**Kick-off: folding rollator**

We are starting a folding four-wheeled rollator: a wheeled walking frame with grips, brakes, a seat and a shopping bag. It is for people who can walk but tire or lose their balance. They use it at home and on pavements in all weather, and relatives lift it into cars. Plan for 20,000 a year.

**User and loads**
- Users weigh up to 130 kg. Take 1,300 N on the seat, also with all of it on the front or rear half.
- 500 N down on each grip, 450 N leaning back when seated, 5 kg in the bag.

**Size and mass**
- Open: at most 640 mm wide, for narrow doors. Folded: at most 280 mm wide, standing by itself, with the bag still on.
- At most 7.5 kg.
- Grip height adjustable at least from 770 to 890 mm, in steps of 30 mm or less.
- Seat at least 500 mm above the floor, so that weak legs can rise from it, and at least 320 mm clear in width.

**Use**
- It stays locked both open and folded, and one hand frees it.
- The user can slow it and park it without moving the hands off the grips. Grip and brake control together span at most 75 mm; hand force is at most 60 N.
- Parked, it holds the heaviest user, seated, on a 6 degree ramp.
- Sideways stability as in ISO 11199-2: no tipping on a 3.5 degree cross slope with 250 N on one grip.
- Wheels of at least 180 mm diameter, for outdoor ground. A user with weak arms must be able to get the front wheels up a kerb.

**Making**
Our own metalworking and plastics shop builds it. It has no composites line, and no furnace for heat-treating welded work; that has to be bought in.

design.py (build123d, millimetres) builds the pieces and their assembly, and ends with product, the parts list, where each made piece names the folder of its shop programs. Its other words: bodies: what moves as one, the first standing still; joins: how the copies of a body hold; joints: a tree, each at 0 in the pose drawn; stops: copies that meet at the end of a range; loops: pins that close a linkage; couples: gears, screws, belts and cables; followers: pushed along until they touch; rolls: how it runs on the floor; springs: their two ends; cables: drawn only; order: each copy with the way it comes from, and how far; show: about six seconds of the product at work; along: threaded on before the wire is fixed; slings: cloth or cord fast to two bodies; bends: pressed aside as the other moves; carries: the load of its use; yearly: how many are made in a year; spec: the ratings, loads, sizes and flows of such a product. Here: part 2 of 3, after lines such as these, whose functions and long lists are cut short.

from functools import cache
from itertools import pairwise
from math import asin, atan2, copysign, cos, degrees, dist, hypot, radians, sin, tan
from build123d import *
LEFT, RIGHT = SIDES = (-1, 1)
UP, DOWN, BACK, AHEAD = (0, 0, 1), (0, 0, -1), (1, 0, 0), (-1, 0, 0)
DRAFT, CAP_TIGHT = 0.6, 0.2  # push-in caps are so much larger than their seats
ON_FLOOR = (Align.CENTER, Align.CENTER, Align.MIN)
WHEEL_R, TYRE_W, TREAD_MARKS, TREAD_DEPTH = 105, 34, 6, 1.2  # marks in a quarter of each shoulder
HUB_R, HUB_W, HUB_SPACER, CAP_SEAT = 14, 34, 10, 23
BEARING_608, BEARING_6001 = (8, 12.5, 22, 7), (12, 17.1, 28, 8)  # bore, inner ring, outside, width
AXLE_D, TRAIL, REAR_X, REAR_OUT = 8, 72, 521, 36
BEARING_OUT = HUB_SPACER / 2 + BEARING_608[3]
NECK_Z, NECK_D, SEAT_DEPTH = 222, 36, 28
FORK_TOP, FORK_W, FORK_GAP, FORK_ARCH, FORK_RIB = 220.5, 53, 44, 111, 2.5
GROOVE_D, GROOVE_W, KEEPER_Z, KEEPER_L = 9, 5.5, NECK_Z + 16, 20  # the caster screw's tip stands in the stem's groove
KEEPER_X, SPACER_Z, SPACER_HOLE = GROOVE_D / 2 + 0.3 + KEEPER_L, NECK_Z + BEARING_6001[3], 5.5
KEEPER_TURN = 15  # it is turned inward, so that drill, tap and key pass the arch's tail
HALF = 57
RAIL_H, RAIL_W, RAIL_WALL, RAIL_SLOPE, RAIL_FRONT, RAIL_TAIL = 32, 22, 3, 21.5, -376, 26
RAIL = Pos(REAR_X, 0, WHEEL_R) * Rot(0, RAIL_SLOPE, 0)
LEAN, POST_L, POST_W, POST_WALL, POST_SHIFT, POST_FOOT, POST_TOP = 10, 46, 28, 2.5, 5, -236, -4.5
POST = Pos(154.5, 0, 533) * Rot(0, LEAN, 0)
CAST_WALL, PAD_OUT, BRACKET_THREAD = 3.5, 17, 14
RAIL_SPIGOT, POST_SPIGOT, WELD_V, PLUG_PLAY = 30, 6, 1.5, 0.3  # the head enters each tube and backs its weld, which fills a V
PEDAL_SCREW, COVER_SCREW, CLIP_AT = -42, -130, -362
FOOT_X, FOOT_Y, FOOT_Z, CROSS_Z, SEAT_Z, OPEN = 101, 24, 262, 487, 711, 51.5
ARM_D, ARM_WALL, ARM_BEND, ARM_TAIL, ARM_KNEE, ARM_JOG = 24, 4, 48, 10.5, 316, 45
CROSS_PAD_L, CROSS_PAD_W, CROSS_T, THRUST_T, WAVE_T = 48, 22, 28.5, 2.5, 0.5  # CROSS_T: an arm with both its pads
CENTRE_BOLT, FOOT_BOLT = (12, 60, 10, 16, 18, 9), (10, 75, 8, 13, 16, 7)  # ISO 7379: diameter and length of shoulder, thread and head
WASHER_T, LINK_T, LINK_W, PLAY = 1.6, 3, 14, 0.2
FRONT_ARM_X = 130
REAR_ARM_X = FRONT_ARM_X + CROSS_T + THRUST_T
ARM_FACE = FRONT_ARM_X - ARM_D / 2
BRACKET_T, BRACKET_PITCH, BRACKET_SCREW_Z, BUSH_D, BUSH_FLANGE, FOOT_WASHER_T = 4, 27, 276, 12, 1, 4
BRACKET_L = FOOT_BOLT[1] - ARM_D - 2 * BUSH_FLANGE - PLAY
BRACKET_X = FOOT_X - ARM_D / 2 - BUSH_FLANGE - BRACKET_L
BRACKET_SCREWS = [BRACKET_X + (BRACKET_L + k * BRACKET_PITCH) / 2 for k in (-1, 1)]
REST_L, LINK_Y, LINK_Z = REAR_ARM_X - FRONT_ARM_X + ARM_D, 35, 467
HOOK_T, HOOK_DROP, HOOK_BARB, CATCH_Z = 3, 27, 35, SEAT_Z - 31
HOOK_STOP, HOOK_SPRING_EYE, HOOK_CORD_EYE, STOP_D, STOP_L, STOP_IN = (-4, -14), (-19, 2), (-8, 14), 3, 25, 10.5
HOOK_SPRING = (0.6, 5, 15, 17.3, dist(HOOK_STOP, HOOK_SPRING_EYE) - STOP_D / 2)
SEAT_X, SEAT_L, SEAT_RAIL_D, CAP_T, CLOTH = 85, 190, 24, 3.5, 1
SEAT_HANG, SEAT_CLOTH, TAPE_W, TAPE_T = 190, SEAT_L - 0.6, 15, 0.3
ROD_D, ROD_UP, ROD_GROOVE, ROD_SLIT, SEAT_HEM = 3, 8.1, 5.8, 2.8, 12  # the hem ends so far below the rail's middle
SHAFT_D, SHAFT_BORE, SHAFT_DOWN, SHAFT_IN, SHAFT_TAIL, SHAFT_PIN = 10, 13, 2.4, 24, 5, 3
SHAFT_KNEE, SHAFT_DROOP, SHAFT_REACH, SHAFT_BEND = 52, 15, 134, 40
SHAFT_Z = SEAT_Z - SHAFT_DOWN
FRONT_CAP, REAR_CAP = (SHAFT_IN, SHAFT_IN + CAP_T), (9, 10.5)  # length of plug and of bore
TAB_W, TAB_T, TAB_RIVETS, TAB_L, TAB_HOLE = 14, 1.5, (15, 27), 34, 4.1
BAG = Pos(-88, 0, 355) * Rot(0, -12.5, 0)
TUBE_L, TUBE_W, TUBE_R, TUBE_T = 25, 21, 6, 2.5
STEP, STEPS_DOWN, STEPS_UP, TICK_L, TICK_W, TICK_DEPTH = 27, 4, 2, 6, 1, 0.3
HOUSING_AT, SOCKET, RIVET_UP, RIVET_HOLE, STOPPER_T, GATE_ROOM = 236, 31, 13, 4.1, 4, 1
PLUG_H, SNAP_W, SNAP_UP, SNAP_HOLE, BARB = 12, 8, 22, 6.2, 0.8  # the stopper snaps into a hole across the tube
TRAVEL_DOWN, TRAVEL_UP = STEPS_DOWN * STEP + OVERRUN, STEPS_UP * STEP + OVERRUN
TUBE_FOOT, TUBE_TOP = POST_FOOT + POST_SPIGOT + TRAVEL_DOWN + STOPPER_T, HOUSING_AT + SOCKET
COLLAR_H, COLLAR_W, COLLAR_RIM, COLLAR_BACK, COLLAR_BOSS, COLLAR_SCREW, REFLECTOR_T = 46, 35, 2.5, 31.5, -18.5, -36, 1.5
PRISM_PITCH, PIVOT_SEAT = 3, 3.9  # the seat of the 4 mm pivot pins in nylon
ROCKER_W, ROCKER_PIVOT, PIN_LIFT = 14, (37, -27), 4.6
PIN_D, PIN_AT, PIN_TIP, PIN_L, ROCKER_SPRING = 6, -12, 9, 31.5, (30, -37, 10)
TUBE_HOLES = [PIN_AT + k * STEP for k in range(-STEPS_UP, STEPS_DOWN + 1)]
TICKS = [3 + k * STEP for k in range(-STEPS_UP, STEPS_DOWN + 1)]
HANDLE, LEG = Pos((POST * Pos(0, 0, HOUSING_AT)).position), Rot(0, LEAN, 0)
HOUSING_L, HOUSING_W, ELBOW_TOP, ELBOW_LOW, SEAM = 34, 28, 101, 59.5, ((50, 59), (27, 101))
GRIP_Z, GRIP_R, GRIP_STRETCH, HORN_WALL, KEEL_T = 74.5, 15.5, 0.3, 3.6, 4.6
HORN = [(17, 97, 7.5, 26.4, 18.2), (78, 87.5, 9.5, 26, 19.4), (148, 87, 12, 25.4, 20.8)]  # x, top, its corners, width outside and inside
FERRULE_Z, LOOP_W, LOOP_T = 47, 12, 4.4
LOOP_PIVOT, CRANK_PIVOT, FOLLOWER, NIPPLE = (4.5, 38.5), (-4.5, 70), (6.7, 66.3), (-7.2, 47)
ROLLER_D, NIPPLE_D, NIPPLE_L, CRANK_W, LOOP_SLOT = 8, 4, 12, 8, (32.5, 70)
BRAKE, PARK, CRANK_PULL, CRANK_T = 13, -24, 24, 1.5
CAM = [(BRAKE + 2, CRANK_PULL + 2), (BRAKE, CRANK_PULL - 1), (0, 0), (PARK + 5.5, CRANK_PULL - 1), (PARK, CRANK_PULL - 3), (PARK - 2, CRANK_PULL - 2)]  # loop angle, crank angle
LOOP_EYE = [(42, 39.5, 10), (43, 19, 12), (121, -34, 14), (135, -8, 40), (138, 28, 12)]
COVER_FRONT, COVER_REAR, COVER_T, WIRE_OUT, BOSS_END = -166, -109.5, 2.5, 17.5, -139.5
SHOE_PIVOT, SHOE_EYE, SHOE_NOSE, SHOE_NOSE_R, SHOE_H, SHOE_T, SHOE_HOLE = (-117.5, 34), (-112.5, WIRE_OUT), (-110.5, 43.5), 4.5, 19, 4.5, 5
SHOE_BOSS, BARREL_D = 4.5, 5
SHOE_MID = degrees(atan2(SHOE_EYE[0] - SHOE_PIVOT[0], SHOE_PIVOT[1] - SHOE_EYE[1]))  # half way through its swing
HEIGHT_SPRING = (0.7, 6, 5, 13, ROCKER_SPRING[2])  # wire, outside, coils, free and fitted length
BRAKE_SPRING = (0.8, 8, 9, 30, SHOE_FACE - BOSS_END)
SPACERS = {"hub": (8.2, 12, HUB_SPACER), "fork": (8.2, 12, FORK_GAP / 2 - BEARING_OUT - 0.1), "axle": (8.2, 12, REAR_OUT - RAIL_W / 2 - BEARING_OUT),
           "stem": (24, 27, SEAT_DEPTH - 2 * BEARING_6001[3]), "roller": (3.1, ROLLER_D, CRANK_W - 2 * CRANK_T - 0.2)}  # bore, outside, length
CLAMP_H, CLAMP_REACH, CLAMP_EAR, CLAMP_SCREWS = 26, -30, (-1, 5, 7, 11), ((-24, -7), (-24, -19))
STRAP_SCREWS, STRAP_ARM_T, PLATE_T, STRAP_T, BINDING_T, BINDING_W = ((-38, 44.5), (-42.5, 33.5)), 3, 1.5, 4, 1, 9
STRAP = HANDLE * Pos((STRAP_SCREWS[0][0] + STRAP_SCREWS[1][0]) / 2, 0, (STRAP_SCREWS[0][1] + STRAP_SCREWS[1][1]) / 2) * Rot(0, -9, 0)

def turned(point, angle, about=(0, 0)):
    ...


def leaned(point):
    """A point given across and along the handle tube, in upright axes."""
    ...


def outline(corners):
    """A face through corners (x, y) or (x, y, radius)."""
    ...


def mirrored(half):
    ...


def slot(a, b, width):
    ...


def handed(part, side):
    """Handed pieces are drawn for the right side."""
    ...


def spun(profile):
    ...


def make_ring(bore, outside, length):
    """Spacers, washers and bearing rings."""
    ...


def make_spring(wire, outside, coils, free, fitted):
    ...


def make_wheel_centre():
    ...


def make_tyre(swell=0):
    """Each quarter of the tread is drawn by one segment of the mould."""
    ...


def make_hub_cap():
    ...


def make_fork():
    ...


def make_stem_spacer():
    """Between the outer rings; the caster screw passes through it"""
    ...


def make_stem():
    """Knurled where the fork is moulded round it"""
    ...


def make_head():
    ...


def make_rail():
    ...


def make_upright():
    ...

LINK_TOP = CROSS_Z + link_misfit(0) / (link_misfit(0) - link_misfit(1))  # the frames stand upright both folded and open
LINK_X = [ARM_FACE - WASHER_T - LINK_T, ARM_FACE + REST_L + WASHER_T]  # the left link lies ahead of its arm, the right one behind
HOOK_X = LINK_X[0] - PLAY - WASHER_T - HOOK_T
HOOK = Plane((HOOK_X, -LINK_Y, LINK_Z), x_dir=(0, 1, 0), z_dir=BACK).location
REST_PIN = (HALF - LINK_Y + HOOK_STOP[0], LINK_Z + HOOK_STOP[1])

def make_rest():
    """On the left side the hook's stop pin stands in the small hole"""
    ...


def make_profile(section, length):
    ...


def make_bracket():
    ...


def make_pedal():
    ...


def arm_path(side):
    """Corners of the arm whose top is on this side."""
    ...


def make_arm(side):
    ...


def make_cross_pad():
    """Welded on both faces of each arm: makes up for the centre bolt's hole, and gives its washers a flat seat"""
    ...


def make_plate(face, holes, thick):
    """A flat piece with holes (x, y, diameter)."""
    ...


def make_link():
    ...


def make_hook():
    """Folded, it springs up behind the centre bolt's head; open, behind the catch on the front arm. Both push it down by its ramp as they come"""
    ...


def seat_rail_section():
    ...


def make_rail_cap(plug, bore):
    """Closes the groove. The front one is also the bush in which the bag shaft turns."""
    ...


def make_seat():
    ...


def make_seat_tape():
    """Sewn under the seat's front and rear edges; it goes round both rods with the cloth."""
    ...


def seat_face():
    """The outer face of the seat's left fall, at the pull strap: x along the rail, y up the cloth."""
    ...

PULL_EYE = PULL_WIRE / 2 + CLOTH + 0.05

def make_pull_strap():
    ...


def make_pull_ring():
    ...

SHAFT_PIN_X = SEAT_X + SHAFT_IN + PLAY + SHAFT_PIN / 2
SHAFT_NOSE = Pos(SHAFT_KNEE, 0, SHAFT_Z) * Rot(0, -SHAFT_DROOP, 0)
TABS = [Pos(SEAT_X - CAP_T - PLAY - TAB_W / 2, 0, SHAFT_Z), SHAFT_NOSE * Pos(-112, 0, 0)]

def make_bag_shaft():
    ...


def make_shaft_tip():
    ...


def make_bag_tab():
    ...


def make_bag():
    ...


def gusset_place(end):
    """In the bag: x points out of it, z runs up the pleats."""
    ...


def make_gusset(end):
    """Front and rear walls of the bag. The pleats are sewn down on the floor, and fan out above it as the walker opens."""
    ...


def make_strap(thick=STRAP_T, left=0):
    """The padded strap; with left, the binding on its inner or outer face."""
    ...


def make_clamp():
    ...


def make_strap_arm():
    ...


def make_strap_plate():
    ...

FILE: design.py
# Handle height

def make_handle_tube():
    with BuildPart() as tube:
        with BuildSketch(Plane.XY.offset(TUBE_FOOT)):
            RectangleRounded(TUBE_L, TUBE_W, TUBE_R)
            offset(amount=-TUBE_T, mode=Mode.SUBTRACT)
        extrude(amount=TUBE_TOP - TUBE_FOOT)
        with Locations(*[(TUBE_L / 2, 0, z) for z in TUBE_HOLES]):
            Cylinder(PIN_D / 2 + 0.1, 4 * TUBE_T, rotation=(0, 90, 0), mode=Mode.SUBTRACT)
        with Locations((0, 0, HOUSING_AT + RIVET_UP)):
            Cylinder(RIVET_HOLE / 2, 2 * TUBE_L, rotation=(0, 90, 0), mode=Mode.SUBTRACT)
        with Locations((0, 0, TUBE_FOOT + SNAP_UP)):
            Cylinder(SNAP_HOLE / 2, 2 * TUBE_W, rotation=(90, 0, 0), mode=Mode.SUBTRACT)
        with BuildSketch(Plane.XZ.offset(TUBE_W / 2)):
            with Locations(*[(0, z) for z in TICKS]):
                SlotOverall(TICK_L, TICK_W)
        ticks = extrude(amount=-TICK_DEPTH, mode=Mode.SUBTRACT)
        mirror(ticks, Plane.XZ, mode=Mode.SUBTRACT)
    return tube.part


def stopper_barb():
    """A round button with a ramp on top"""
    wall, r = TUBE_W / 2 - TUBE_T, SNAP_HOLE / 2 - 0.4
    with BuildPart() as barb:
        with BuildSketch(Plane.YZ):
            add(outline([(wall - 1, SNAP_UP - r - 1), (wall + BARB, SNAP_UP - r - 1), (wall + BARB, SNAP_UP - 1.5), (wall - 1, SNAP_UP + r + 1)]))
        extrude(amount=SNAP_W / 2, both=True)
        with Locations((0, 0, SNAP_UP)):
            Cylinder(r, TUBE_W, rotation=(90, 0, 0), mode=Mode.INTERSECT)
    return barb.part


def make_stopper():
    """Guides the tube's foot, into which its two tongues snap; its finger meets the collar just above full height"""
    bore = (TUBE_L - 2 * TUBE_T, TUBE_W - 2 * TUBE_T)
    with BuildPart() as stopper:
        with BuildSketch():
            with Locations((POST_SHIFT, 0)):
                SlotOverall(POST_L - 2 * POST_WALL - 0.4, POST_W - 2 * POST_WALL - 0.4)
            with Locations((POST_SHIFT + POST_L / 2 - POST_WALL, 0)):  # a flat keeps the gate's scar off the upright's bore
                Rectangle(2 * GATE_ROOM, POST_W, mode=Mode.SUBTRACT)
        extrude(amount=-STOPPER_T, taper=1)
        with BuildSketch():
            RectangleRounded(bore[0] + 0.08, bore[1] + 0.08, TUBE_R - TUBE_T + 0.04)
        extrude(amount=PLUG_H / 2)
        extrude(stopper.faces().sort_by()[-1], PLUG_H / 2, taper=2)
        with BuildSketch(Plane.XY.offset(PLUG_H)):
            RectangleRounded(bore[0] - 4, bore[1] - 4, 2)
        extrude(amount=-PLUG_H - 1, taper=1, mode=Mode.SUBTRACT)
        with BuildSketch(Plane.XY.offset(PLUG_H)):
            add(Pos(0, 0, -PLUG_H) * stopper.faces().sort_by()[-1])
            Rectangle(SNAP_W, TUBE_W, mode=Mode.INTERSECT)
        extrude(amount=SNAP_UP + SNAP_HOLE / 2 + 1 - PLUG_H, taper=DRAFT)
        tips = stopper.edges().group_by()[-1].sort_by(Axis.Y)
        chamfer([tips[0], tips[-1]], BARB)
        with PolarLocations(0, 2):
            add(stopper_barb())
        with BuildSketch():
            with Locations((19, 0)):
                RectangleRounded(4, 10, 1.2)
        extrude(amount=COLLAR_BOSS - TRAVEL_UP - TUBE_FOOT, taper=DRAFT)
    return stopper.part


def collar_plan(inset=0):
    y = COLLAR_W / 2 - inset
    half = [(-21.5 + inset, y, 16 - inset), (27, y, 25 - inset), (47 + 2 * inset, 10.3 - 1.6 * inset, 2)]
    return outline(mirrored(half))


def collar_top_room():
    """The recess inside the rim, and the tube's way through."""
    with BuildPart() as room:
        extrude(collar_plan(3), -COLLAR_RIM, taper=2)
        with BuildSketch():
            RectangleRounded(TUBE_L + 6, TUBE_W + 9, TUBE_R + 3)
            with Locations((-15, 0)):
                Rectangle(20, COLLAR_W)
            with Locations((25, 0)):
                Rectangle(25, ROCKER_W + 0.8, mode=Mode.SUBTRACT)
        extrude(amount=-COLLAR_RIM, mode=Mode.SUBTRACT)
        with BuildSketch():
            RectangleRounded(TUBE_L + 0.4, TUBE_W + 0.4, TUBE_R + 0.2)
        extrude(amount=POST_TOP, taper=DRAFT)
        with BuildSketch():  # cores out the boss
            with Locations((18.6, 0)):
                RectangleRounded(6.5, 7, 1.5)
        extrude(amount=PIN_AT + PIN_D / 2 + 2.5, taper=2)
    return room.part


COLLAR_HOLES = [(Pos(TUBE_L / 2 - 1, 0, PIN_AT) * Rot(0, 90, 0), PIN_D + 0.3), (Pos(ROCKER_SPRING[0], 0, ROCKER_SPRING[1]) * Rot(0, 90, 0), 6.4),
                (Pos(-16, 0, COLLAR_SCREW) * Rot(0, -90, 0), 4.4), (Pos(ROCKER_PIVOT[0], -COLLAR_W / 2, ROCKER_PIVOT[1]) * Rot(-90, 0, 0), PIVOT_SEAT)]


@cache
def make_collar():
    low = Plane.XY.offset(-COLLAR_H)
    with BuildPart() as collar:
        extrude(collar_plan(), -COLLAR_H, taper=DRAFT)
        with BuildSketch(Plane.XZ):
            add(outline([(32.5, -50), (33.5, -35, 3), (41, -33, 6), (48, -15), (60, -15), (60, -50)]))
        extrude(amount=COLLAR_W, both=True, mode=Mode.SUBTRACT)
        with BuildSketch(low):  # socket for the upright, and room for the rocker between the cheeks
            front, back, y, cheek = POST_SHIFT - POST_L / 2 - 0.45, POST_SHIFT + POST_L / 2 + 0.45, POST_W / 2 + 0.45, ROCKER_W / 2 + 0.7
            add(outline(mirrored([(front, -y, y - 0.1), (24, -y, 15), (back, 1 - y, 1)])))
            add(outline(mirrored([(COLLAR_BACK - 0.45, -12.6, 1), (44, -cheek), (55, -cheek)])))
        extrude(amount=COLLAR_H + POST_TOP, taper=DRAFT, mode=Mode.SUBTRACT)
        with BuildSketch(Plane.XY.offset(POST_TOP)):
            with Locations((COLLAR_BACK, 0)):
                Rectangle(30, ROCKER_W + 0.6, align=(Align.MIN, Align.CENTER))
        extrude(amount=-POST_TOP, taper=-DRAFT, mode=Mode.SUBTRACT)
        with BuildSketch(Plane.XY.offset(POST_TOP)):  # front guide, and the boss in which the lock pin slides
            with Locations((-13.9, 0)):
                Rectangle(2.4, 5)
            with Locations((18.4, 0)):
                RectangleRounded(11.4, 12, 2)
            with Locations((14.2, 0)):  # a cross wall carries the pin's load out to the upright's rim
                RectangleRounded(3, POST_W - 2 * POST_WALL - 1, 1)
        extrude(amount=COLLAR_BOSS - POST_TOP, taper=DRAFT)
        add(collar_top_room(), mode=Mode.SUBTRACT)
        for place, d in COLLAR_HOLES:
            with Locations(place):
                Cylinder(d / 2, COLLAR_W, align=ON_FLOOR, mode=Mode.SUBTRACT)
    return collar.part


def make_reflector():
    """A plate of cube-corner prisms. They are sunk in both faces, so that it serves either side"""
    face = outline([(-11, -14, 1.5), (-11, -28, 1.5), (21, -28, 6), (27, -14, 1.5)])
    spots = [(-8.5 + PRISM_PITCH * (i + j % 2 / 2), -16.5 - PRISM_PITCH * j) for j in range(4) for i in range(11 - (j + 1) // 2)]
    with BuildPart() as reflector:
        extrude(face, REFLECTOR_T, dir=UP)
        for z, depth in ((0, 0.45), (REFLECTOR_T, -0.45)):
            with BuildSketch(Plane.XY.offset(z)):
                with Locations(*spots):
                    RegularPolygon(1.3, 3, rotation=90)
            extrude(amount=depth, taper=35, mode=Mode.SUBTRACT)
    return reflector.part


def rocker_gap():
    with BuildPart() as gap:
        with BuildSketch(Plane.YZ.offset(ROCKER_PIVOT[0] + 4.6)):
            with Locations((0, PIN_AT)):
                RectangleRounded(PIN_D + 0.6, 18.5, 1)
        extrude(amount=-60, taper=-DRAFT / 2 - 0.25)
    return gap.part


@cache
def make_rocker():
    x, z = ROCKER_PIVOT
    seat, spring_z, fitted = ROCKER_SPRING
    with BuildPart() as rocker:
        with BuildSketch(Plane.XZ):
            add(outline([(14, -2.2), (14, 1, 1), (22, 1, 3), (27, 3, 8), (36, 1.5), (45.5, 0, 6), (45, -17, 20), (x + 4.6, z, 10), (44, -39, 10), (54.5, -49, 25), (60, -60, 1.4), (57, -62, 1.4),
                         (51, -51, 25), (seat + fitted, -41.5, 2), (seat + fitted, -32.5, 1), (x - 4.7, -31.5, 3.5), (COLLAR_BACK, -7.5), (COLLAR_BACK + 0.6, -2.2)]))
        extrude(amount=ROCKER_W / 2, both=True, taper=DRAFT)
        add(rocker_gap(), mode=Mode.SUBTRACT)
        with Locations(Pos(seat + fitted + 1, 0, spring_z) * Rot(0, -90, 0)):  # carries the spring and ends the stroke
            Cylinder(1.9, fitted - 2.4, align=ON_FLOOR)
        with BuildSketch(Plane.XZ):
            with Locations(ROCKER_PIVOT):
                Circle(2.1)
            add(slot((x, PIN_AT - 0.3), (x, PIN_AT + 1.2), 2.7))
        extrude(amount=ROCKER_W, both=True, mode=Mode.SUBTRACT)
    return rocker.part


LOCK_PIN_PROFILE = [(0, 0), (PIN_D / 2 - 0.7, 0), (PIN_D / 2, 0.9), (PIN_D / 2, PIN_L), (0, PIN_L)]


def make_lock_pin():
    with BuildPart() as pin:
        add(spun(LOCK_PIN_PROFILE))
        with Locations((0, 0, ROCKER_PIVOT[0] - PIN_TIP)):
            Cylinder(1.25, 2 * PIN_D, rotation=(90, 0, 0), mode=Mode.SUBTRACT)
    return pin.part


# Handles

def seam_plane(inset=0, draft=0):
    (x0, z0), (x1, z1) = SEAM
    return Plane((x0, 0, z0), z_dir=Vector(z1 - z0, 0, x0 - x1).normalized() + (0, tan(radians(draft)), 0)).offset(-inset)


def elbow(wall=0):
    at = lambda way, z: (z * tan(radians(LEAN)) + way * (HOUSING_L / 2 - wall) / cos(radians(LEAN)), z)
    top, low = ELBOW_TOP - wall, ELBOW_LOW + wall
    with BuildPart() as body:
        with BuildSketch(Plane.XZ):
            add(outline([at(-1, -30), at(1, -30), (*at(1, low), 4 + wall), (80, low), (80, top), (*at(-1, top), 25 - wall)]))
        extrude(amount=HOUSING_W / 2 - wall, both=True, taper=1)
        fillet([e for f in body.faces().filter_by(Axis.Y) for e in f.edges()], 12.5 - wall)
        split(bisect_by=Plane(LEG))
        for side in SIDES:
            split(bisect_by=seam_plane(wall, side), keep=Keep.BOTTOM)
    return body.part


def horn(less=0):
    """Carries the grip"""
    with BuildPart() as horn:
        for x, top, corner, width, _ in HORN:
            y, low, high = (width - less) / 2, GRIP_Z - (width - less) / 2, top - less / 2
            with BuildSketch(Plane.YZ.offset(x)):
                add(outline([(-y, low, y - 0.3), (y, low, y - 0.3), (y, high, corner), (-y, high, corner)]))
        loft(ruled=True)
    return horn.part


def horn_channel():
    """The horn is open below"""
    with BuildPart() as channel:
        for x, top, corner, _, width in HORN:
            with BuildSketch(Plane.YZ.offset(x)):
                add(outline([(-width / 2, 0), (width / 2, 0), (width / 2, top - HORN_WALL, corner - HORN_WALL), (-width / 2, top - HORN_WALL, corner - HORN_WALL)]))
        loft(ruled=True)
        split(bisect_by=Plane(LEG * Pos(0, 0, ELBOW_LOW + 3) * Rot(0, DRAFT, 0)))
    return channel.part


def horn_ribs():
    """A keel runs the whole depth of the channel, and stands on a wall across its root"""
    with BuildPart() as ribs:
        with BuildSketch(Plane(LEG)):
            RectangleRounded(TUBE_L + 5, TUBE_W + 4.6, TUBE_R + 4)
            add(outline(mirrored([(TUBE_L / 2, KEEL_T / 2), (150, KEEL_T / 2 - 140 * tan(radians(DRAFT)))])))
        extrude(amount=130)
    return ribs.part


def housing_room():
    """The socket for the tube, and above it the room for cam and crank"""
    with BuildPart() as room:
        with BuildSketch(Plane(LEG).offset(SOCKET)):
            RectangleRounded(TUBE_L - 0.6, TUBE_W - 1.2, TUBE_R + 1)
        extrude(amount=80, taper=DRAFT)
        add(elbow(HORN_WALL), mode=Mode.INTERSECT)
        with BuildSketch(Plane(LEG).offset(SOCKET)):
            RectangleRounded(TUBE_L + 0.04, TUBE_W + 0.04, TUBE_R)
        extrude(amount=-SOCKET - 60, taper=-DRAFT)
    return room.part


def loop_slot():
    """The loop's heel stops on its floor when parked. With the loop out, the wire's nipple passes the cross slot."""
    floor, top = LOOP_SLOT
    with BuildPart() as window:
        with BuildSketch(Plane(LEG * Plane.YZ.offset(9).location)):
            with Locations((0, floor)):
                Rectangle(LOOP_T + 0.4, top - floor, align=(Align.CENTER, Align.MIN))
            with Locations((0, NIPPLE[1])):
                Rectangle(NIPPLE_L + 0.6, NIPPLE_D + 0.6)
        extrude(amount=70, taper=-DRAFT)
    return window.part


FERRULE_X = FERRULE_Z * tan(radians(LEAN)) - HOUSING_L / 2 + 2.5


@cache
def housing_moulding():
    with BuildPart() as housing:
        add([elbow(), horn()])
        add([housing_room(), horn_channel() - horn_ribs(), loop_slot()], mode=Mode.SUBTRACT)
        for pivot in (LOOP_PIVOT, CRANK_PIVOT):
            with Locations(LEG * Pos(pivot[0], 0, pivot[1])):
                Cylinder(PIVOT_SEAT / 2, 2 * HOUSING_W, rotation=(90, 0, 0), mode=Mode.SUBTRACT)
    return housing.part


def make_housing():
    with BuildPart() as housing:
        add(housing_moulding())
        with Locations(LEG * Pos(0, 0, RIVET_UP)):
            Cylinder(RIVET_HOLE / 2, 2 * HOUSING_L, rotation=(0, 90, 0), mode=Mode.SUBTRACT)
        with Locations(Pos(FERRULE_X, 0, FERRULE_Z) * Rot(0, -90, 0)):
            add(spun([(0, -6), (1.25, -6), (1.25, -1.05), (3, 0), (3, 10), (0, 10)]), mode=Mode.SUBTRACT)
    return housing.part

GRIP_ROWS = [(22, 26.5, 0, 14.2), (36, 26.5, 0, 14.4), (48, 26, 0, 14.8), (60, 20.5, 0, 15.2), (74, 16.5, 0, GRIP_R), (85, 16, 7, GRIP_R), (98, 16.5, 18, GRIP_R), (116, 16.5, 22, GRIP_R),
             (133, 16.5, 19, GRIP_R), (146, 17, 12, GRIP_R), (155, 16.5, 4, 15), (159, 13, 0, 12)]  # x, crown above the axis, reach of the palm wing, radius


def grip_section(x, top, wing, r):
    k, s = wing / 20, top / 16
    spots = [(0, -r), (0.71 * r, -0.71 * r), (r, 0), (0.9 * r, top - 9 * min(s, 1.1)), (0.5 * r, top - 1.8), (-0.25 * wing, top), (-0.5 * r - 0.75 * wing, top - 1.8 + 0.6 * k),
             (-0.78 * r - wing, top - 5.6 + 2 * k), (-0.92 * r - 0.45 * wing, top - 10 * min(s, 1.1) + 2 * k), (-r, k), (-0.71 * r, -0.71 * r)]
    return Face(Wire(Edge.make_spline([(x + z * max(x - 133, 0) / 100, y, GRIP_Z + z) for y, z in spots], periodic=True, parameters=list(range(len(spots) + 1)))))

@cache
def grip_outside():
    with BuildPart() as guard:  # for the heel of the hand
        with BuildSketch(Plane(Pos(137, 7, GRIP_Z + 0.5) * Rot(0, -52, 0))):
            SlotOverall(38, 31, rotation=90)
        extrude(amount=3.5, both=True)
        fillet(guard.edges().group_by(Axis(Rot(0, -52, 0)))[0] + guard.edges().group_by(Axis(Rot(0, -52, 0)))[-1], 3)
    with BuildPart() as grip:
        skin = loft([grip_section(*row) for row in GRIP_ROWS])
        ribs = []
        for x in range(68, 142, 4):
            reach = 8 + min(max(x - 84, 0), 12, 146 - x)
            line = Edge.make_spline([skin.find_intersection_points(Axis((x, y, 200), DOWN))[0][0] + Vector(0, 0, 0.25) for y in (9, 2, -reach / 2, -reach)])
            ribs.append(Solid.sweep(Face(Wire.make_circle(0.85, Plane(line @ 0, z_dir=line % 0))), line))
        add(guard.part)
        split(bisect_by=seam_plane())
        add(ribs, mode=Mode.SUBTRACT)
    return grip.part


def make_grip():
    return grip_outside() - horn(GRIP_STRETCH)


def cam_line():
    """Where the roller's centre runs on the loop: lifting turns the crank by a straight flank, pushing down by a round nose; a cradle past its crest holds it parked."""
    return [leaned(turned(turned(FOLLOWER, pull, CRANK_PIVOT), -angle, LOOP_PIVOT)) for angle, pull in CAM]


@cache
def make_loop():
    pivot, line = leaned(LOOP_PIVOT), cam_line()
    with BuildPart() as loop:
        with BuildSketch(Plane.XZ):
            add(offset(outline(LOOP_EYE), LOOP_T - 0.2, mode=Mode.PRIVATE))
            add(outline(LOOP_EYE), mode=Mode.SUBTRACT)
        extrude(amount=LOOP_W / 2, both=True, taper=1)
        fillet([e for f in loop.faces().filter_by(Axis.Y) for e in f.edges()], 1.2)
        with BuildSketch(Plane.XZ):
            front = [leaned((-1, 57.5)), (*leaned((6.5, 52)), 5), leaned((7.2, 47)), leaned((4, 39))]
            heel = [turned(leaned((x, LOOP_SLOT[0])), -PARK, pivot) for x in (LOOP_PIVOT[0] + 2, HOUSING_L / 2 + 0.5)]
            add(outline([*line, *front, *heel, (38, 31.5, 7), (41, 22), (46, 30), (58, 40), (28.5, 48, 8)]))
            with Locations(pivot):
                Circle(5.4)
            add([slot(a, b, ROLLER_D) for a, b in (*pairwise(line[:3]), line[4:])], mode=Mode.SUBTRACT)
            SlotArc(Edge.make_three_point_arc(*line[2:5]), ROLLER_D, mode=Mode.SUBTRACT)
            add(offset(outline(LOOP_EYE), 1, mode=Mode.PRIVATE), mode=Mode.SUBTRACT)
            with Locations(pivot):
                Circle(2.1, mode=Mode.SUBTRACT)
        extrude(amount=LOOP_T / 2, both=True)
    return loop.part


@cache
def make_loop_pad():
    eye = outline(LOOP_EYE)
    with BuildPart() as pad:
        with BuildSketch(Plane.XZ):
            add(offset(eye, 0.5, mode=Mode.PRIVATE))
            add(offset(eye, -2, mode=Mode.PRIVATE), mode=Mode.SUBTRACT)
            add(outline([(72, -10), (122, -45), (140, -22), (100, -3.5), (77, -3.5)]), mode=Mode.INTERSECT)
        extrude(amount=LOOP_W / 2 - 1.5, both=True, taper=1)
        add(make_loop(), mode=Mode.SUBTRACT)
        start, end = (Vector(x, 0, z) for x, z, _ in LOOP_EYE[1:3])
        with Locations(Plane(start, x_dir=end - start, z_dir=(end - start).cross(Vector(0, 1, 0)))):  # dimples
            with Locations(*[(along + 2.5 * abs(row), 2.4 * row, 2.75) for along in range(46, 77, 5) for row in (-1, 0, 1)]):
                Sphere(1.1, rotation=(90, 0, 0), mode=Mode.SUBTRACT)
    return pad.part


def make_crank():
    """Two of these plates carry the roller, and the wire's nipple hooks into them from behind; the wire, taut between them, keeps it there"""
    with BuildSketch() as face:
        add([slot(CRANK_PIVOT, FOLLOWER, 7.5), slot(CRANK_PIVOT, NIPPLE, 8.7), outline([CRANK_PIVOT, NIPPLE, (4, 56, 6), FOLLOWER])])
        add(slot(NIPPLE, (NIPPLE[0] + 10, NIPPLE[1]), NIPPLE_D + 0.1), mode=Mode.SUBTRACT)
    return make_plate(face.face(), [(*CRANK_PIVOT, 4.15), (*FOLLOWER, 2.92)], CRANK_T)


# Wheel brakes

def hood(wall=0):
    rows = [(COVER_REAR + wall, 54, 13.5), (-124, 51, 13.3), (-140, 43.5, 13), (-153, 34, 12.6), (COVER_FRONT + wall, 25.5, 12.2)]  # x, reach outward, half height
    with BuildPart() as body:
        for x, reach, half in rows:
            with BuildSketch(Plane.YZ.offset(x)):
                add(outline([(0, wall - half), (reach - 1.2 * wall, wall + 1 - half, 6 - wall), (reach - 1.2 * wall, half - 1 - wall, 6 - wall), (0, half - wall)]))
        loft()
    return body.part


def cover_sleeve(wall):
    with BuildPart() as sleeve:
        with BuildSketch(Plane.YZ.offset(COVER_FRONT)):
            SlotOverall(RAIL_H + 2 * wall, RAIL_W + 2 * wall, rotation=90)
        extrude(amount=COVER_REAR - COVER_FRONT, taper=-DRAFT)
    return sleeve.part


def cover_notch():
    with BuildPart() as notch:
        with BuildSketch():
            add(outline([(COVER_REAR + 1, 14.3), (COVER_REAR - 10, 14.8, 2), (COVER_REAR - 10, 21, 2), (COVER_REAR + 1, 24.5)]))
        extrude(amount=RAIL_H)
    return notch.part


def cover_window():
    with BuildPart() as window:
        with BuildSketch(Plane.XZ):
            add(outline([(-158, -9, 2), (-128, -9, 2), (-117, 8, 2), (-158, 8, 2)]))
        extrude(amount=RAIL_H * 2, taper=-1)
    return window.part


@cache
def cover_moulding():
    with BuildPart() as cover:
        add([hood(), cover_sleeve(COVER_T)])
        add(hood(COVER_T), mode=Mode.SUBTRACT)
        with Locations(Pos(COVER_FRONT, WIRE_OUT, 0) * Rot(0, 90, 0)):
            Cone(5.5, 5.2, BOSS_END - COVER_FRONT, align=ON_FLOOR)
            Cone(2.1, 2.35, BOSS_END - COVER_FRONT, align=ON_FLOOR, mode=Mode.SUBTRACT)
        add([cover_notch(), cover_sleeve(PLUG_PLAY / 2), cover_window()], mode=Mode.SUBTRACT)
    return cover.part


def make_cover():
    with BuildPart() as cover:
        add(cover_moulding())
        with Locations(Pos(COVER_FRONT, WIRE_OUT, 0) * Rot(0, -90, 0)):
            Hole(2.5, BOSS_END - COVER_FRONT)
            Hole(3, 12)
        with Locations(SHOE_PIVOT):
            Cylinder(PIVOT_SEAT / 2, RAIL_H, mode=Mode.SUBTRACT)
        with Locations((COVER_SCREW, 0, -RAIL_H / 2)):
            Cylinder(1.9, 10, mode=Mode.SUBTRACT)
    return cover.part


def shoe_section():
    """A rocker: the wire draws the inner arm forward, and the nose presses on the tread"""
    with BuildSketch() as section:
        add([slot(SHOE_EYE, SHOE_PIVOT, SHOE_T), slot(SHOE_PIVOT, SHOE_NOSE, SHOE_T + 1.5)])
        with Locations(SHOE_NOSE):
            Circle(SHOE_NOSE_R)
            Circle(SHOE_NOSE_R - 3, mode=Mode.SUBTRACT)
        for centre, pin in ((SHOE_PIVOT, 4), (SHOE_EYE, BARREL_D)):
            with Locations(centre):
                Circle(SHOE_BOSS)
                Circle(pin / 2 + 0.1, mode=Mode.SUBTRACT)
    return section.face()


def make_shoe():
    with BuildPart() as shoe:
        extrude(shoe_section(), SHOE_H / 2, both=True)
        with Locations(Pos(SHOE_EYE) * Rot(0, 0, SHOE_MID)):
            Cylinder(SHOE_HOLE / 2, 3 * SHOE_BOSS, rotation=(0, 90, 0), mode=Mode.SUBTRACT)
    return shoe.part


CLIP_EYE = RAIL_W / 2 + 4.5


def make_cable_clip():
    with BuildPart() as clip:
        with BuildSketch(Plane.YZ):
            SlotOverall(RAIL_H + 4.5, RAIL_W + 4.5, rotation=90)
            add(slot((RAIL_W / 2, 0), (CLIP_EYE, 0), 9.5))
        extrude(amount=6, both=True, taper=1)
        with BuildSketch(Plane.YZ):
            SlotOverall(RAIL_H - 0.06, RAIL_W - 0.06, rotation=90)
            with Locations((CLIP_EYE, 0)):
                Circle(2.7)
        extrude(amount=6, both=True, mode=Mode.SUBTRACT)
    return clip.part


# Bought parts

def make_screw(d, length, kind="button"):
    head, high = {"button": ({4: 7.6, 5: 9.5, 6: 10.5, 8: 14}.get(d, 0) / 2, 0.55 * d), "tapping": (0.95 * d, 0.83 * d), "cap": (d / 2 + 2, d)}[kind]
    top = [(head, high, 0.5)] if kind == "cap" else [(head, 0.15 * high), (0.88 * head, 0.5 * high), (0.45 * head, high)]
    tip = [(0.1 * d, -length), (d / 2, 0.8 * d - length)] if kind == "tapping" else [(d / 2 - 0.5, -length), (d / 2, 0.5 - length)]
    with BuildPart() as screw:
        add(spun([(0, -length), *tip, (d / 2, 0), (head, 0), *top, (0, high)]))
        with BuildSketch(Plane.XY.offset(high)):
            RegularPolygon(0.33 * d, 6)
        extrude(amount=-0.6 * high, mode=Mode.SUBTRACT)
    return screw.part


def make_shoulder_screw(d, length, thread, thread_l, head, high):
    tip = -length - thread_l
    with BuildPart() as screw:
        add(spun([(0, tip), (thread / 2 - 0.6, tip), (thread / 2, tip + 0.6), (thread / 2, -length), (d / 2, -length), (d / 2, 0), (head / 2, 0), (head / 2, high, 0.7), (0, high)]))
        with BuildSketch(Plane.XY.offset(high)):
            RegularPolygon(0.29 * d, 6)
        extrude(amount=-0.6 * high, mode=Mode.SUBTRACT)
    return screw.part


def make_nut(d, hexagon, high, dome=False):
    flats = {4: 7, 6: 10, 8: 13, 10: 16}[d]
    with BuildPart() as nut:
        with BuildSketch():
            RegularPolygon(flats / 2, 6, major_radius=False)
        extrude(amount=hexagon)
        if high > hexagon:
            add(spun([(0, 0), (0.47 * flats, 0), (0.47 * flats, high, 0.46 * flats if dome else 1), (0, high)]))
        Cylinder(d / 2, 1.2 * d if dome else high, align=ON_FLOOR, mode=Mode.SUBTRACT)
    return nut.part


def make_rivet(d, grip):
    head = [(0.87 * d, 0), (0.7 * d, 0.33 * d), (0.35 * d, 0.55 * d), (0, 0.6 * d)]
    return spun([*head[::-1], (d / 2, 0), (d / 2, -grip), *[(r, -grip - z) for r, z in head]])


def make_pin(d, length):
    r, z = d / 2, length / 2
    return spun([(0, -z), (r - 0.3, -z), (r, 0.4 - z), (r, z - 0.4), (r - 0.3, z), (0, z)])


def make_outer_ring(bore, inner, outside, width):
    """With its seals, which stand back from the faces."""
    half = [(inner / 2 + 0.3, 0.4), (outside / 2 - 1.6, 0.4), (outside / 2 - 1.6, 0), (outside / 2, 0)]
    return spun([*half, *[(r, width - z) for r, z in half[::-1]]])


def make_bush():
    return spun([(5.08, BUSH_FLANGE), (8.5, BUSH_FLANGE), (8.5, 0), (BUSH_D / 2, 0), (BUSH_D / 2, -12), (5.08, -12)])


def make_tube_plug():
    r = ARM_D / 2 - ARM_WALL + 0.04
    return spun([(0, -1.5), (ARM_D / 2 - 1.5, -1.5, 1), (ARM_D / 2 - 0.5, 0), (r, 0), (r, 4.5), (r - 0.5, 5), (r - 2, 5), (r - 2, 0), (0, 0)])


def make_axle_barrel():
    return spun([(0, 2), (5.5, 2, 1.5), (5.5, 0), (AXLE_D / 2, 0), (AXLE_D / 2, 0.5 - FORK_W), (3, 0.5 - FORK_W), (3, 16 - FORK_W), (0, 16 - FORK_W)])


def make_adjuster():
    with BuildPart() as adjuster:
        add(spun([(1.1, -12), (3, -12), (3, 4), (4, 4), (4, 16), (2.6, 16), (2.6, 6), (1.1, 6)]))
        with BuildSketch(Plane.XY.offset(7)):
            RegularPolygon(4, 6, major_radius=False)
            Circle(2.6, mode=Mode.SUBTRACT)
        extrude(amount=7)
    return adjuster.part


def make_wire_clamp():
    """It swivels in the shoe's eye; the screw on top pinches the wire."""
    with BuildPart() as clamp:
        add(make_pin(BARREL_D, 14))
        Cylinder(1.5, 9.5, align=ON_FLOOR)
        Cylinder(0.75, 2 * BARREL_D, rotation=(0, 90, 0), mode=Mode.SUBTRACT)
    return clamp.part


def make_ferrule():
    return spun([(1, 0), (2.8, 0), (3.04, 0.3), (3.04, 7), (2.5, 7), (2.5, 1), (1, 1)])


# Places. Each is a list: left side, then right.

def each(place):
    return [Pos(0, side * HALF, 0) * place(side) for side in SIDES]


def outward(side, y=0):
    """Along +z it points away from the walker's middle, so far out from the side frame."""
    return Pos(0, side * y, 0) * Rot(-90 * side, 0, 0)


def inward(side, y=0):
    return outward(-side, y)


def flat(side, y, thick):
    """For a plate drawn in x and z, whose outer face lies so far out."""
    return Pos(0, side * y + thick * (side == LEFT), 0) * Rot(90, 0, 0)


def rearward(x, y=0, z=0):
    return Pos(x, y, z) * Rot(0, 90, 0)


def forward(x, y=0, z=0):
    return Pos(x, y, z) * Rot(0, -90, 0)


def swapped(side, about):
    """An even piece serves the left side turned over."""
    return Rot(*(180 * v * (side == LEFT) for v in about))


frames, rails, posts, handles = (each(lambda s: place) for place in (Pos(), RAIL, POST, HANDLE))
hubs = [*each(lambda s: Pos(TRAIL, 0, WHEEL_R) * outward(s)), *each(lambda s: Pos(REAR_X, 0, WHEEL_R) * outward(s, REAR_OUT))]
wheels = [hub * Rot(0, 0, phase) for hub, phase in zip(hubs, (60, 60, 62, 90))]
wheel_bearings = [hub * Pos(0, 0, z) for z in (-BEARING_OUT, HUB_SPACER / 2) for hub in hubs]
swivel_bearings = [frame * Pos(0, 0, z) for z in (NECK_Z, NECK_Z + SEAT_DEPTH - BEARING_6001[3]) for frame in frames]
necks = each(lambda s: Rot(0, 0, -s * KEEPER_TURN))
tops = [Pos(0, side * FOOT_Y, 0) for side in SIDES]
shaft_tabs = [top * tab * swapped(side, (0, 0, 1)) for tab in TABS for side, top in zip(SIDES, tops)]
link_pins = [(side * LINK_Y, LINK_Z) for side in SIDES] + [(side * FOOT_Y, LINK_TOP) for side in SIDES]
cross_pads = [Pos(x, 0, CROSS_Z) * Rot(-side * degrees(atan2(FOOT_Y, ARM_JOG)), 0, 0) * Rot(0, 0, face) for side, x in zip(SIDES, (FRONT_ARM_X, REAR_ARM_X)) for face in (180, 0)]
hook_spring = [(HOOK * Pos(*p, -HOOK_SPRING[1] / 2)).position for p in (HOOK_STOP, HOOK_SPRING_EYE)]
pull = Pos(152, 0, 0) * seat_face() * Pos(0, -112, 0) * Rot(0, 0, -15)
ARM_OUT = -CLAMP_EAR[3]
PLATE_OUT = ARM_OUT + 2 * BINDING_T + STRAP_T + PLATE_T
CENTRE_FACE, FOOT_END, CATCH_L = FRONT_ARM_X - CROSS_T / 2, FOOT_X + ARM_D / 2 - FOOT_BOLT[1], 10
CENTRE_BACK = CENTRE_FACE + CENTRE_BOLT[1]

if __name__ == "__main__":
    washer6, washer8 = make_ring(6.4, 12, WASHER_T), make_ring(8.4, 16, WASHER_T)
    lock4, lock6, lock8 = make_nut(4, 3.2, 5), make_nut(6, 5.2, 7), make_nut(8, 6.8, 9.2)
    pivot = make_pin(4, 26)
    copies = lambda piece, places: [place * piece for place in places]
    assembly = Compound(children=[
        frames[0] * handed(make_head(), LEFT),  # Left head-1
        frames[1] * make_head(),  # Right head-1
        *copies(make_rail(), rails),  # Rail
        *copies(make_upright(), posts),  # Upright
        *copies(make_rest(), each(lambda s: Pos(ARM_FACE + REST_L / 2, 0, 0) * swapped(-s, (0, 0, 1)))),  # Seat rest
        *copies(make_bracket(), each(lambda s: Pos(BRACKET_X + BRACKET_L / 2, 0, 0) * swapped(-s, (0, 0, 1)))),  # Bracket
        *copies(make_screw(6, 16), [p for x in BRACKET_SCREWS for p in each(lambda s: Pos(x, 0, BRACKET_SCREW_Z) * inward(s, PAD_OUT + BRACKET_T))]),  # Bracket screw
        *copies(make_bush(), [way(x, s * FOOT_Y, FOOT_Z) for way, x in ((forward, BRACKET_X), (rearward, BRACKET_X + BRACKET_L)) for s in SIDES]),  # Bush
        *copies(make_pedal(), rails),  # Pedal
        *copies(make_screw(4.8, 19, "tapping"), each(lambda s: RAIL * Pos(PEDAL_SCREW, 0, 0) * inward(s, RAIL_W / 2))),  # Pedal screw
        *copies(make_wheel_centre(), wheels),  # Wheel centre
        *copies(make_tyre(), wheels),  # Tyre
        *copies(make_ring(*BEARING_608[:2], BEARING_608[3]), wheel_bearings),  # Wheel bearing inner
        *copies(make_outer_ring(*BEARING_608), wheel_bearings),  # Wheel bearing outer
        *copies(make_ring(*SPACERS["hub"]), [hub * Pos(0, 0, -HUB_SPACER / 2) for hub in hubs]),  # Hub spacer
        *copies(make_ring(*SPACERS["fork"]), [hub * Rot(a, 0, 0) * Pos(0, 0, BEARING_OUT) for a in (0, 180) for hub in hubs[:2]]),  # Fork spacer
        *copies(make_axle_barrel(), [hub * Pos(0, 0, FORK_W / 2) for hub in hubs[:2]]),  # Front axle
        *copies(make_screw(6, 12), [hub * Rot(180, 0, 0) * Pos(0, 0, FORK_W / 2) for hub in hubs[:2]]),  # Front axle screw
        *copies(make_ring(*SPACERS["axle"]), [hub * Rot(180, 0, 0) * Pos(0, 0, BEARING_OUT) for hub in hubs[2:]]),  # Axle spacer
        *copies(washer8, each(lambda s: RAIL * inward(s, RAIL_W / 2))),  # Axle washer
        *copies(make_screw(8, 70), each(lambda s: RAIL * inward(s, RAIL_W / 2 + WASHER_T))),  # Rear axle
        *copies(lock8, [hub * Pos(0, 0, BEARING_OUT) for hub in hubs[2:]]),  # Axle nut
        *copies(make_hub_cap(), [hub * Pos(0, 0, HUB_W / 2) for hub in hubs[2:]]),  # Hub cap
        *copies(make_fork(), frames),  # Fork
        *copies(make_stem(), frames),  # Stem
        *copies(make_ring(*BEARING_6001[:2], BEARING_6001[3]), swivel_bearings),  # Swivel bearing inner
        *copies(make_outer_ring(*BEARING_6001), swivel_bearings),  # Swivel bearing outer
        *copies(make_stem_spacer(), [neck * Pos(0, 0, SPACER_Z) for neck in necks]),  # Stem spacer
        *copies(make_screw(5, KEEPER_L), [neck * rearward(KEEPER_X, 0, KEEPER_Z) for neck in necks]),  # Caster screw
        make_arm(LEFT),  # Front arm-1
        make_arm(RIGHT),  # Rear arm-1
        *copies(make_tube_plug(), [Pos(arm_path(s)[0]) for s in SIDES]),  # Tube plug
        *copies(make_cross_pad(), cross_pads),  # Cross pad
        *copies(make_shoulder_screw(*FOOT_BOLT), [rearward(FOOT_X + ARM_D / 2, s * FOOT_Y, FOOT_Z) for s in SIDES]),  # Foot bolt
        *copies(make_ring(8.4, 16, FOOT_WASHER_T), [forward(FOOT_END, s * FOOT_Y, FOOT_Z) for s in SIDES]),  # Foot washer

        *copies(make_nut(8, 6.4, 16, True), [forward(FOOT_END - FOOT_WASHER_T, s * FOOT_Y, FOOT_Z) for s in SIDES]),  # Dome nut
        forward(CENTRE_FACE, 0, CROSS_Z) * make_shoulder_screw(*CENTRE_BOLT),  # Centre bolt-1
        rearward(CENTRE_FACE + CROSS_T, 0, CROSS_Z) * make_ring(13, 24, THRUST_T),  # Friction washer-1
        forward(CENTRE_BACK, 0, CROSS_Z) * make_ring(13, 24, WAVE_T),  # Wave washer-1
        rearward(CENTRE_BACK, 0, CROSS_Z) * make_ring(10.5, 20, 2),  # Centre washer-1

        rearward(CENTRE_BACK + 2, 0, CROSS_Z) * make_nut(10, 8.4, 11.4),  # Centre nut-1
        *copies(make_link(), [Plane((x, *a), x_dir=(0, b[0] - a[0], b[1] - a[1]), z_dir=BACK).location for x, a, b in zip(LINK_X, link_pins, link_pins[2:])]),  # Link
        *copies(washer6, [rearward(x, *pin) for x, pin in zip((*[ARM_FACE - WASHER_T, ARM_FACE + REST_L] * 2, HOOK_X + HOOK_T), link_pins + link_pins[:1])]),  # Link washer
        forward(HOOK_X - PLAY, *link_pins[0]) * make_screw(6, 80, "cap"),  # Hook bolt-1
        forward(ARM_FACE, *link_pins[1]) * make_screw(6, 70),  # Rest bolt-1
        *copies(make_screw(6, 40), [forward(LINK_X[0] - PLAY, *link_pins[2]), rearward(LINK_X[1] + LINK_T + PLAY, *link_pins[3])]),  # Short link bolt
        *copies(lock6, [rearward(ARM_FACE + REST_L, *link_pins[0]), rearward(LINK_X[1] + LINK_T + PLAY, *link_pins[1]), rearward(ARM_FACE + ARM_D, *link_pins[2]),
                        forward(REAR_ARM_X - ARM_D / 2, *link_pins[3])]),  # Link nut
        HOOK * make_hook(),  # Fold hook-1
        rearward(ARM_FACE + STOP_IN - STOP_L / 2, REST_PIN[0] - HALF, REST_PIN[1]) * (make_pin(STOP_D, STOP_L) - Pos(0, 0, 2 - STOP_L / 2) * make_ring(2, 4, 1)),  # Hook stop-1
        Plane(hook_spring[1], z_dir=hook_spring[0] - hook_spring[1]).location * make_spring(*HOOK_SPRING),  # Hook spring-1
        forward(ARM_FACE, -FOOT_Y, CATCH_Z) * make_ring(6.4, CENTRE_BOLT[4], CATCH_L),  # Catch sleeve-1
        forward(ARM_FACE - CATCH_L, -FOOT_Y, CATCH_Z) * make_screw(6, 45),  # Catch bolt-1
        rearward(ARM_FACE + ARM_D, -FOOT_Y, CATCH_Z) * lock6,  # Catch nut-1
        *copies(make_profile(seat_rail_section(), SEAT_L), [top * Pos(SEAT_X + SEAT_L / 2, 0, SEAT_Z) for top in tops]),  # Seat rail
        *copies(make_rail_cap(*FRONT_CAP), [top * forward(SEAT_X, 0, SEAT_Z) * Rot(0, 0, -90) for top in tops]),  # Front cap
        *copies(make_rail_cap(*REAR_CAP), [top * rearward(SEAT_X + SEAT_L, 0, SEAT_Z) * Rot(0, 0, 90) for top in tops]),  # Rear cap
        Pos(SEAT_X + SEAT_L / 2, 0, 0) * make_seat(),  # Seat-1
        *copies(make_seat_tape(), [Pos(SEAT_X + (SEAT_L + k * (SEAT_CLOTH - TAPE_W)) / 2, 0, 0) for k in (-1, 1)]),  # Seat tape
        *copies(make_pin(ROD_D, SEAT_CLOTH), [top * rearward(SEAT_X + SEAT_L / 2, 0, SEAT_Z + ROD_UP) for top in tops]),  # Seat rod
        pull * make_pull_strap(),  # Pull strap-1
        pull * Pos(0, 0, PULL_EYE) * make_pull_ring(),  # Pull ring-1
        *copies(make_bag_shaft(), tops),  # Bag shaft
        *copies(make_pin(SHAFT_PIN, 12), [top * Pos(SHAFT_PIN_X, 0, SHAFT_Z) for top in tops]),  # Shaft pin
        *copies(make_shaft_tip(), [top * SHAFT_NOSE * forward(-SHAFT_REACH) for top in tops]),  # Shaft tip
        BAG * make_bag(),  # Bag-1
        BAG * gusset_place("front") * make_gusset("front"),  # Front gusset-1
        BAG * gusset_place("rear") * make_gusset("rear"),  # Rear gusset-1
        *copies(make_bag_tab(), shaft_tabs),  # Bag tab
        *copies(make_rivet(4, 2 * (CLOTH + TAB_T)), [tab * Pos(0, 0, -down) * outward(RIGHT, SHAFT_D / 2 + TAB_T) for down in TAB_RIVETS for tab in shaft_tabs]),  # Tab rivet
        *copies(make_collar(), posts),  # Collar
        *copies(make_screw(4, 6), [post * forward(-21.2, 0, COLLAR_SCREW) for post in posts]),  # Collar screw
        *copies(make_reflector(), each(lambda s: POST * Pos(0, s * COLLAR_W / 2, 0) * Rot(-s * DRAFT, 0, 0) * flat(s, REFLECTOR_T, REFLECTOR_T))),  # Reflector
        *copies(make_rocker(), posts),  # Height lever
        *copies(make_lock_pin(), [post * rearward(PIN_TIP, 0, PIN_AT) for post in posts]),  # Lock pin
        *copies(make_pin(2.5, ROCKER_W - 1), [post * Pos(ROCKER_PIVOT[0], 0, PIN_AT) * inward(1) for post in posts]),  # Connecting pin
        *copies(pivot, [post * Pos(ROCKER_PIVOT[0], 0, ROCKER_PIVOT[1]) * inward(1) for post in posts]),  # Height lever pin
        *copies(make_spring(*HEIGHT_SPRING), [post * rearward(ROCKER_SPRING[0], 0, ROCKER_SPRING[1]) for post in posts]),  # Height spring
        *copies(make_handle_tube(), posts),  # Handle tube
        *copies(make_stopper(), [post * Pos(0, 0, TUBE_FOOT) for post in posts]),  # Stopper
        *copies(make_housing(), handles),  # Housing
        *copies(make_rivet(4, HOUSING_L + 0.1), [h * LEG * rearward(HOUSING_L / 2 + 0.05, 0, RIVET_UP) for h in handles]),  # Housing rivet
        handles[0] * handed(make_grip(), LEFT),  # Left grip-1
        handles[1] * make_grip(),  # Right grip-1
        *copies(make_loop(), handles),  # Brake loop
        *copies(make_loop_pad(), handles),  # Loop pad
        *copies(pivot, [h * LEG * Pos(LOOP_PIVOT[0], 0, LOOP_PIVOT[1]) * inward(1) for h in handles]),  # Loop pin
        *copies(make_crank(), [h * LEG * flat(s, CRANK_W / 2, CRANK_T) for s in SIDES for h in handles]),  # Crank plate
        *copies(pivot, [h * LEG * Pos(CRANK_PIVOT[0], 0, CRANK_PIVOT[1]) * inward(1) for h in handles]),  # Crank pin
        *copies(make_pin(3, CRANK_W), [h * LEG * Pos(FOLLOWER[0], 0, FOLLOWER[1]) * inward(1) for h in handles]),  # Follower
        *copies(make_ring(*SPACERS["roller"]), [h * LEG * Pos(FOLLOWER[0], SPACERS["roller"][2] / 2, FOLLOWER[1]) * inward(1) for h in handles]),  # Roller
        *copies(make_pin(NIPPLE_D, NIPPLE_L), [h * LEG * Pos(NIPPLE[0], 0, NIPPLE[1]) * inward(1) for h in handles]),  # Wire nipple
        *copies(make_ferrule(), [h * forward(FERRULE_X, 0, FERRULE_Z) for h in handles]),  # Ferrule
        *copies(make_cable_clip(), each(lambda s: RAIL * Pos(CLIP_AT, 0, 0) * swapped(s, (1, 0, 0)))),  # Cable clip
        rails[0] * handed(make_cover(), LEFT),  # Left brake cover-1
        rails[1] * make_cover(),  # Right brake cover-1
        *copies(make_screw(3.5, 9.5, "tapping"), [rail * Pos(COVER_SCREW, 0, -RAIL_H / 2 - COVER_T - 0.4) * Rot(180, 0, 0) for rail in rails]),  # Cover screw
        *copies(make_adjuster(), each(lambda s: RAIL * forward(COVER_FRONT - 2, s * WIRE_OUT))),  # Adjuster
        *copies(make_nut(6, 3, 3), each(lambda s: RAIL * forward(COVER_FRONT, s * WIRE_OUT))),  # Adjuster nut
        *copies(make_shoe(), each(lambda s: RAIL * swapped(s, (1, 0, 0)))),  # Brake shoe
        *copies(pivot, each(lambda s: RAIL * Pos(SHOE_PIVOT[0], s * SHOE_PIVOT[1], 0))),  # Shoe pin
        *copies(make_spring(*BRAKE_SPRING), each(lambda s: RAIL * rearward(BOSS_END, s * WIRE_OUT))),  # Brake spring
        *copies(make_wire_clamp(), each(lambda s: RAIL * Pos(SHOE_EYE[0], s * WIRE_OUT))),  # Wire clamp
        *copies(make_clamp(), each(lambda s: HANDLE * LEG * Pos(0, 0, -CLAMP_H / 2) * swapped(-s, (1, 0, 0)))),  # Clamp
        *copies(make_screw(4, 20), [p for x, z in CLAMP_SCREWS for p in each(lambda s: HANDLE * LEG * Pos(x, 0, z) * outward(s, -CLAMP_EAR[0]))]),  # Clamp screw
        *copies(lock4, [p for x, z in CLAMP_SCREWS for p in each(lambda s: HANDLE * LEG * Pos(x, 0, z) * inward(s, STRAP_ARM_T - ARM_OUT))]),  # Clamp nut
        *copies(make_strap_arm(), each(lambda s: HANDLE * flat(s, ARM_OUT, STRAP_ARM_T))),  # Strap arm
        STRAP * make_strap(),  # Back strap-1
        *copies(make_strap(BINDING_T, (STRAP_T + BINDING_T) / 2), [STRAP, STRAP * Rot(180, 0, 0)]),  # Inner binding
        *copies(make_strap(BINDING_T, -(STRAP_T + BINDING_T) / 2), [STRAP, STRAP * Rot(180, 0, 0)]),  # Outer binding
        *copies(make_strap_plate(), each(lambda s: HANDLE * flat(s, PLATE_OUT, PLATE_T))),  # Strap plate
        *copies(make_screw(4, 16), [p for x, z in STRAP_SCREWS for p in each(lambda s: HANDLE * Pos(x, 0, z) * outward(s, PLATE_OUT))]),  # Strap screw
        *copies(lock4, [p for x, z in STRAP_SCREWS for p in each(lambda s: HANDLE * Pos(x, 0, z) * inward(s, STRAP_ARM_T - ARM_OUT))]),  # Strap nut
    ])


# The product

def made(material, finish, *names, **more):
    return {name: {"folder": name.lower().replace(" ", "_"), "material": material, "finish": finish, **more} for name in names}


def bought(what, *names, **more):
    return {name: {"bought": what, **more} for name in names}


def shoulder_screw(name, sizes, pitch, grams):
    d, length, thread, thread_l, *_ = sizes
    return bought(f"shoulder screw ISO 7379 {d} x {length} M{thread}, class 12.9", name, material="alloy steel 42CrMo4", **DARK, grams=grams,
                  threads=[{"male": True, "d": thread, "pitch": pitch, "from": [0, 0, -length], "to": [0, 0, -length - thread_l]}])


def nth(name, *numbers):
    return [f"{name}-{n}" for n in numbers]


def at(place, *point):
    return list((place * Pos(*point)).position)


def way(place, *direction):
    return list((Rot(*place.orientation) * Pos(*direction)).position)


def put(copies, source=None, travel=60, **more):
    return {"put": copies, **({"from": list(source), "travel": travel} if source else {}), **more}


def group(name, steps, source, travel, **more):
    return [{"group": name, "steps": steps}, put(["@" + name], source, travel, **more)]


ALLOY, NYLON, GLOSS, BLACK, SOFT_BLACK = "aluminium 6061-T6", "PA6-GF30", "#17130f gloss paint", "#1d1c1c plastic", "#1b1b1d fabric"
DARK = {"finish": "blackened steel"}
POST_UP, POST_BACK, RAIL_BACK, RAIL_UP = way(POST, *UP), way(POST, *BACK), way(RAIL, *BACK), way(RAIL, *UP)
against = lambda direction: [-v for v in direction]

pieces = {
    **made("aluminium A356", GLOSS, "Left head", "Right head"),
    **made(ALLOY, GLOSS, "Rail", "Upright", "Seat rest", "Front arm", "Rear arm", "Seat rail", "Cross pad"),  # welded in T4, aged after welding
    **made(ALLOY, GLOSS, "Bracket", "Clamp", "Bag shaft"),
    **made(ALLOY, "#d2b088 anodised aluminium", "Handle tube"),
    **made(ALLOY, "aluminium", "Hub spacer", "Fork spacer", "Axle spacer", "Stem spacer"),
    **made(ALLOY, "black anodised aluminium", "Brake shoe"),
    **made("steel DC01", "black paint", "Link"),
    **made("structural steel S355", "black paint", "Strap arm"),
    **made("stainless steel 304", "stainless steel", "Strap plate", "Crank plate", "Lock pin", "Pull ring", "Seat rod", "Height spring", "Brake spring", "Hook spring"),
    **made("structural steel S355", "blackened steel", "Fold hook"),
    **made("acetal (POM)", "white plastic", "Roller"),
    **made("bolt steel 23MnB4", "zinc steel", "Stem"),
    **made(NYLON, BLACK, "Fork", "Pedal", "Collar", "Housing", "Brake loop", "Left brake cover", "Right brake cover"),
    **made(NYLON, "#c9c7c2 plastic", "Wheel centre"),
    **made(NYLON, "#8d9196 plastic", "Height lever"),
    **made("PA6", BLACK, "Front cap", "Rear cap", "Cable clip", "Stopper"),
    **made("PP", BLACK, "Hub cap"),  # doesn't swell in the hub
    **made("TPE", "#d81e34 plastic", "Shaft tip"),
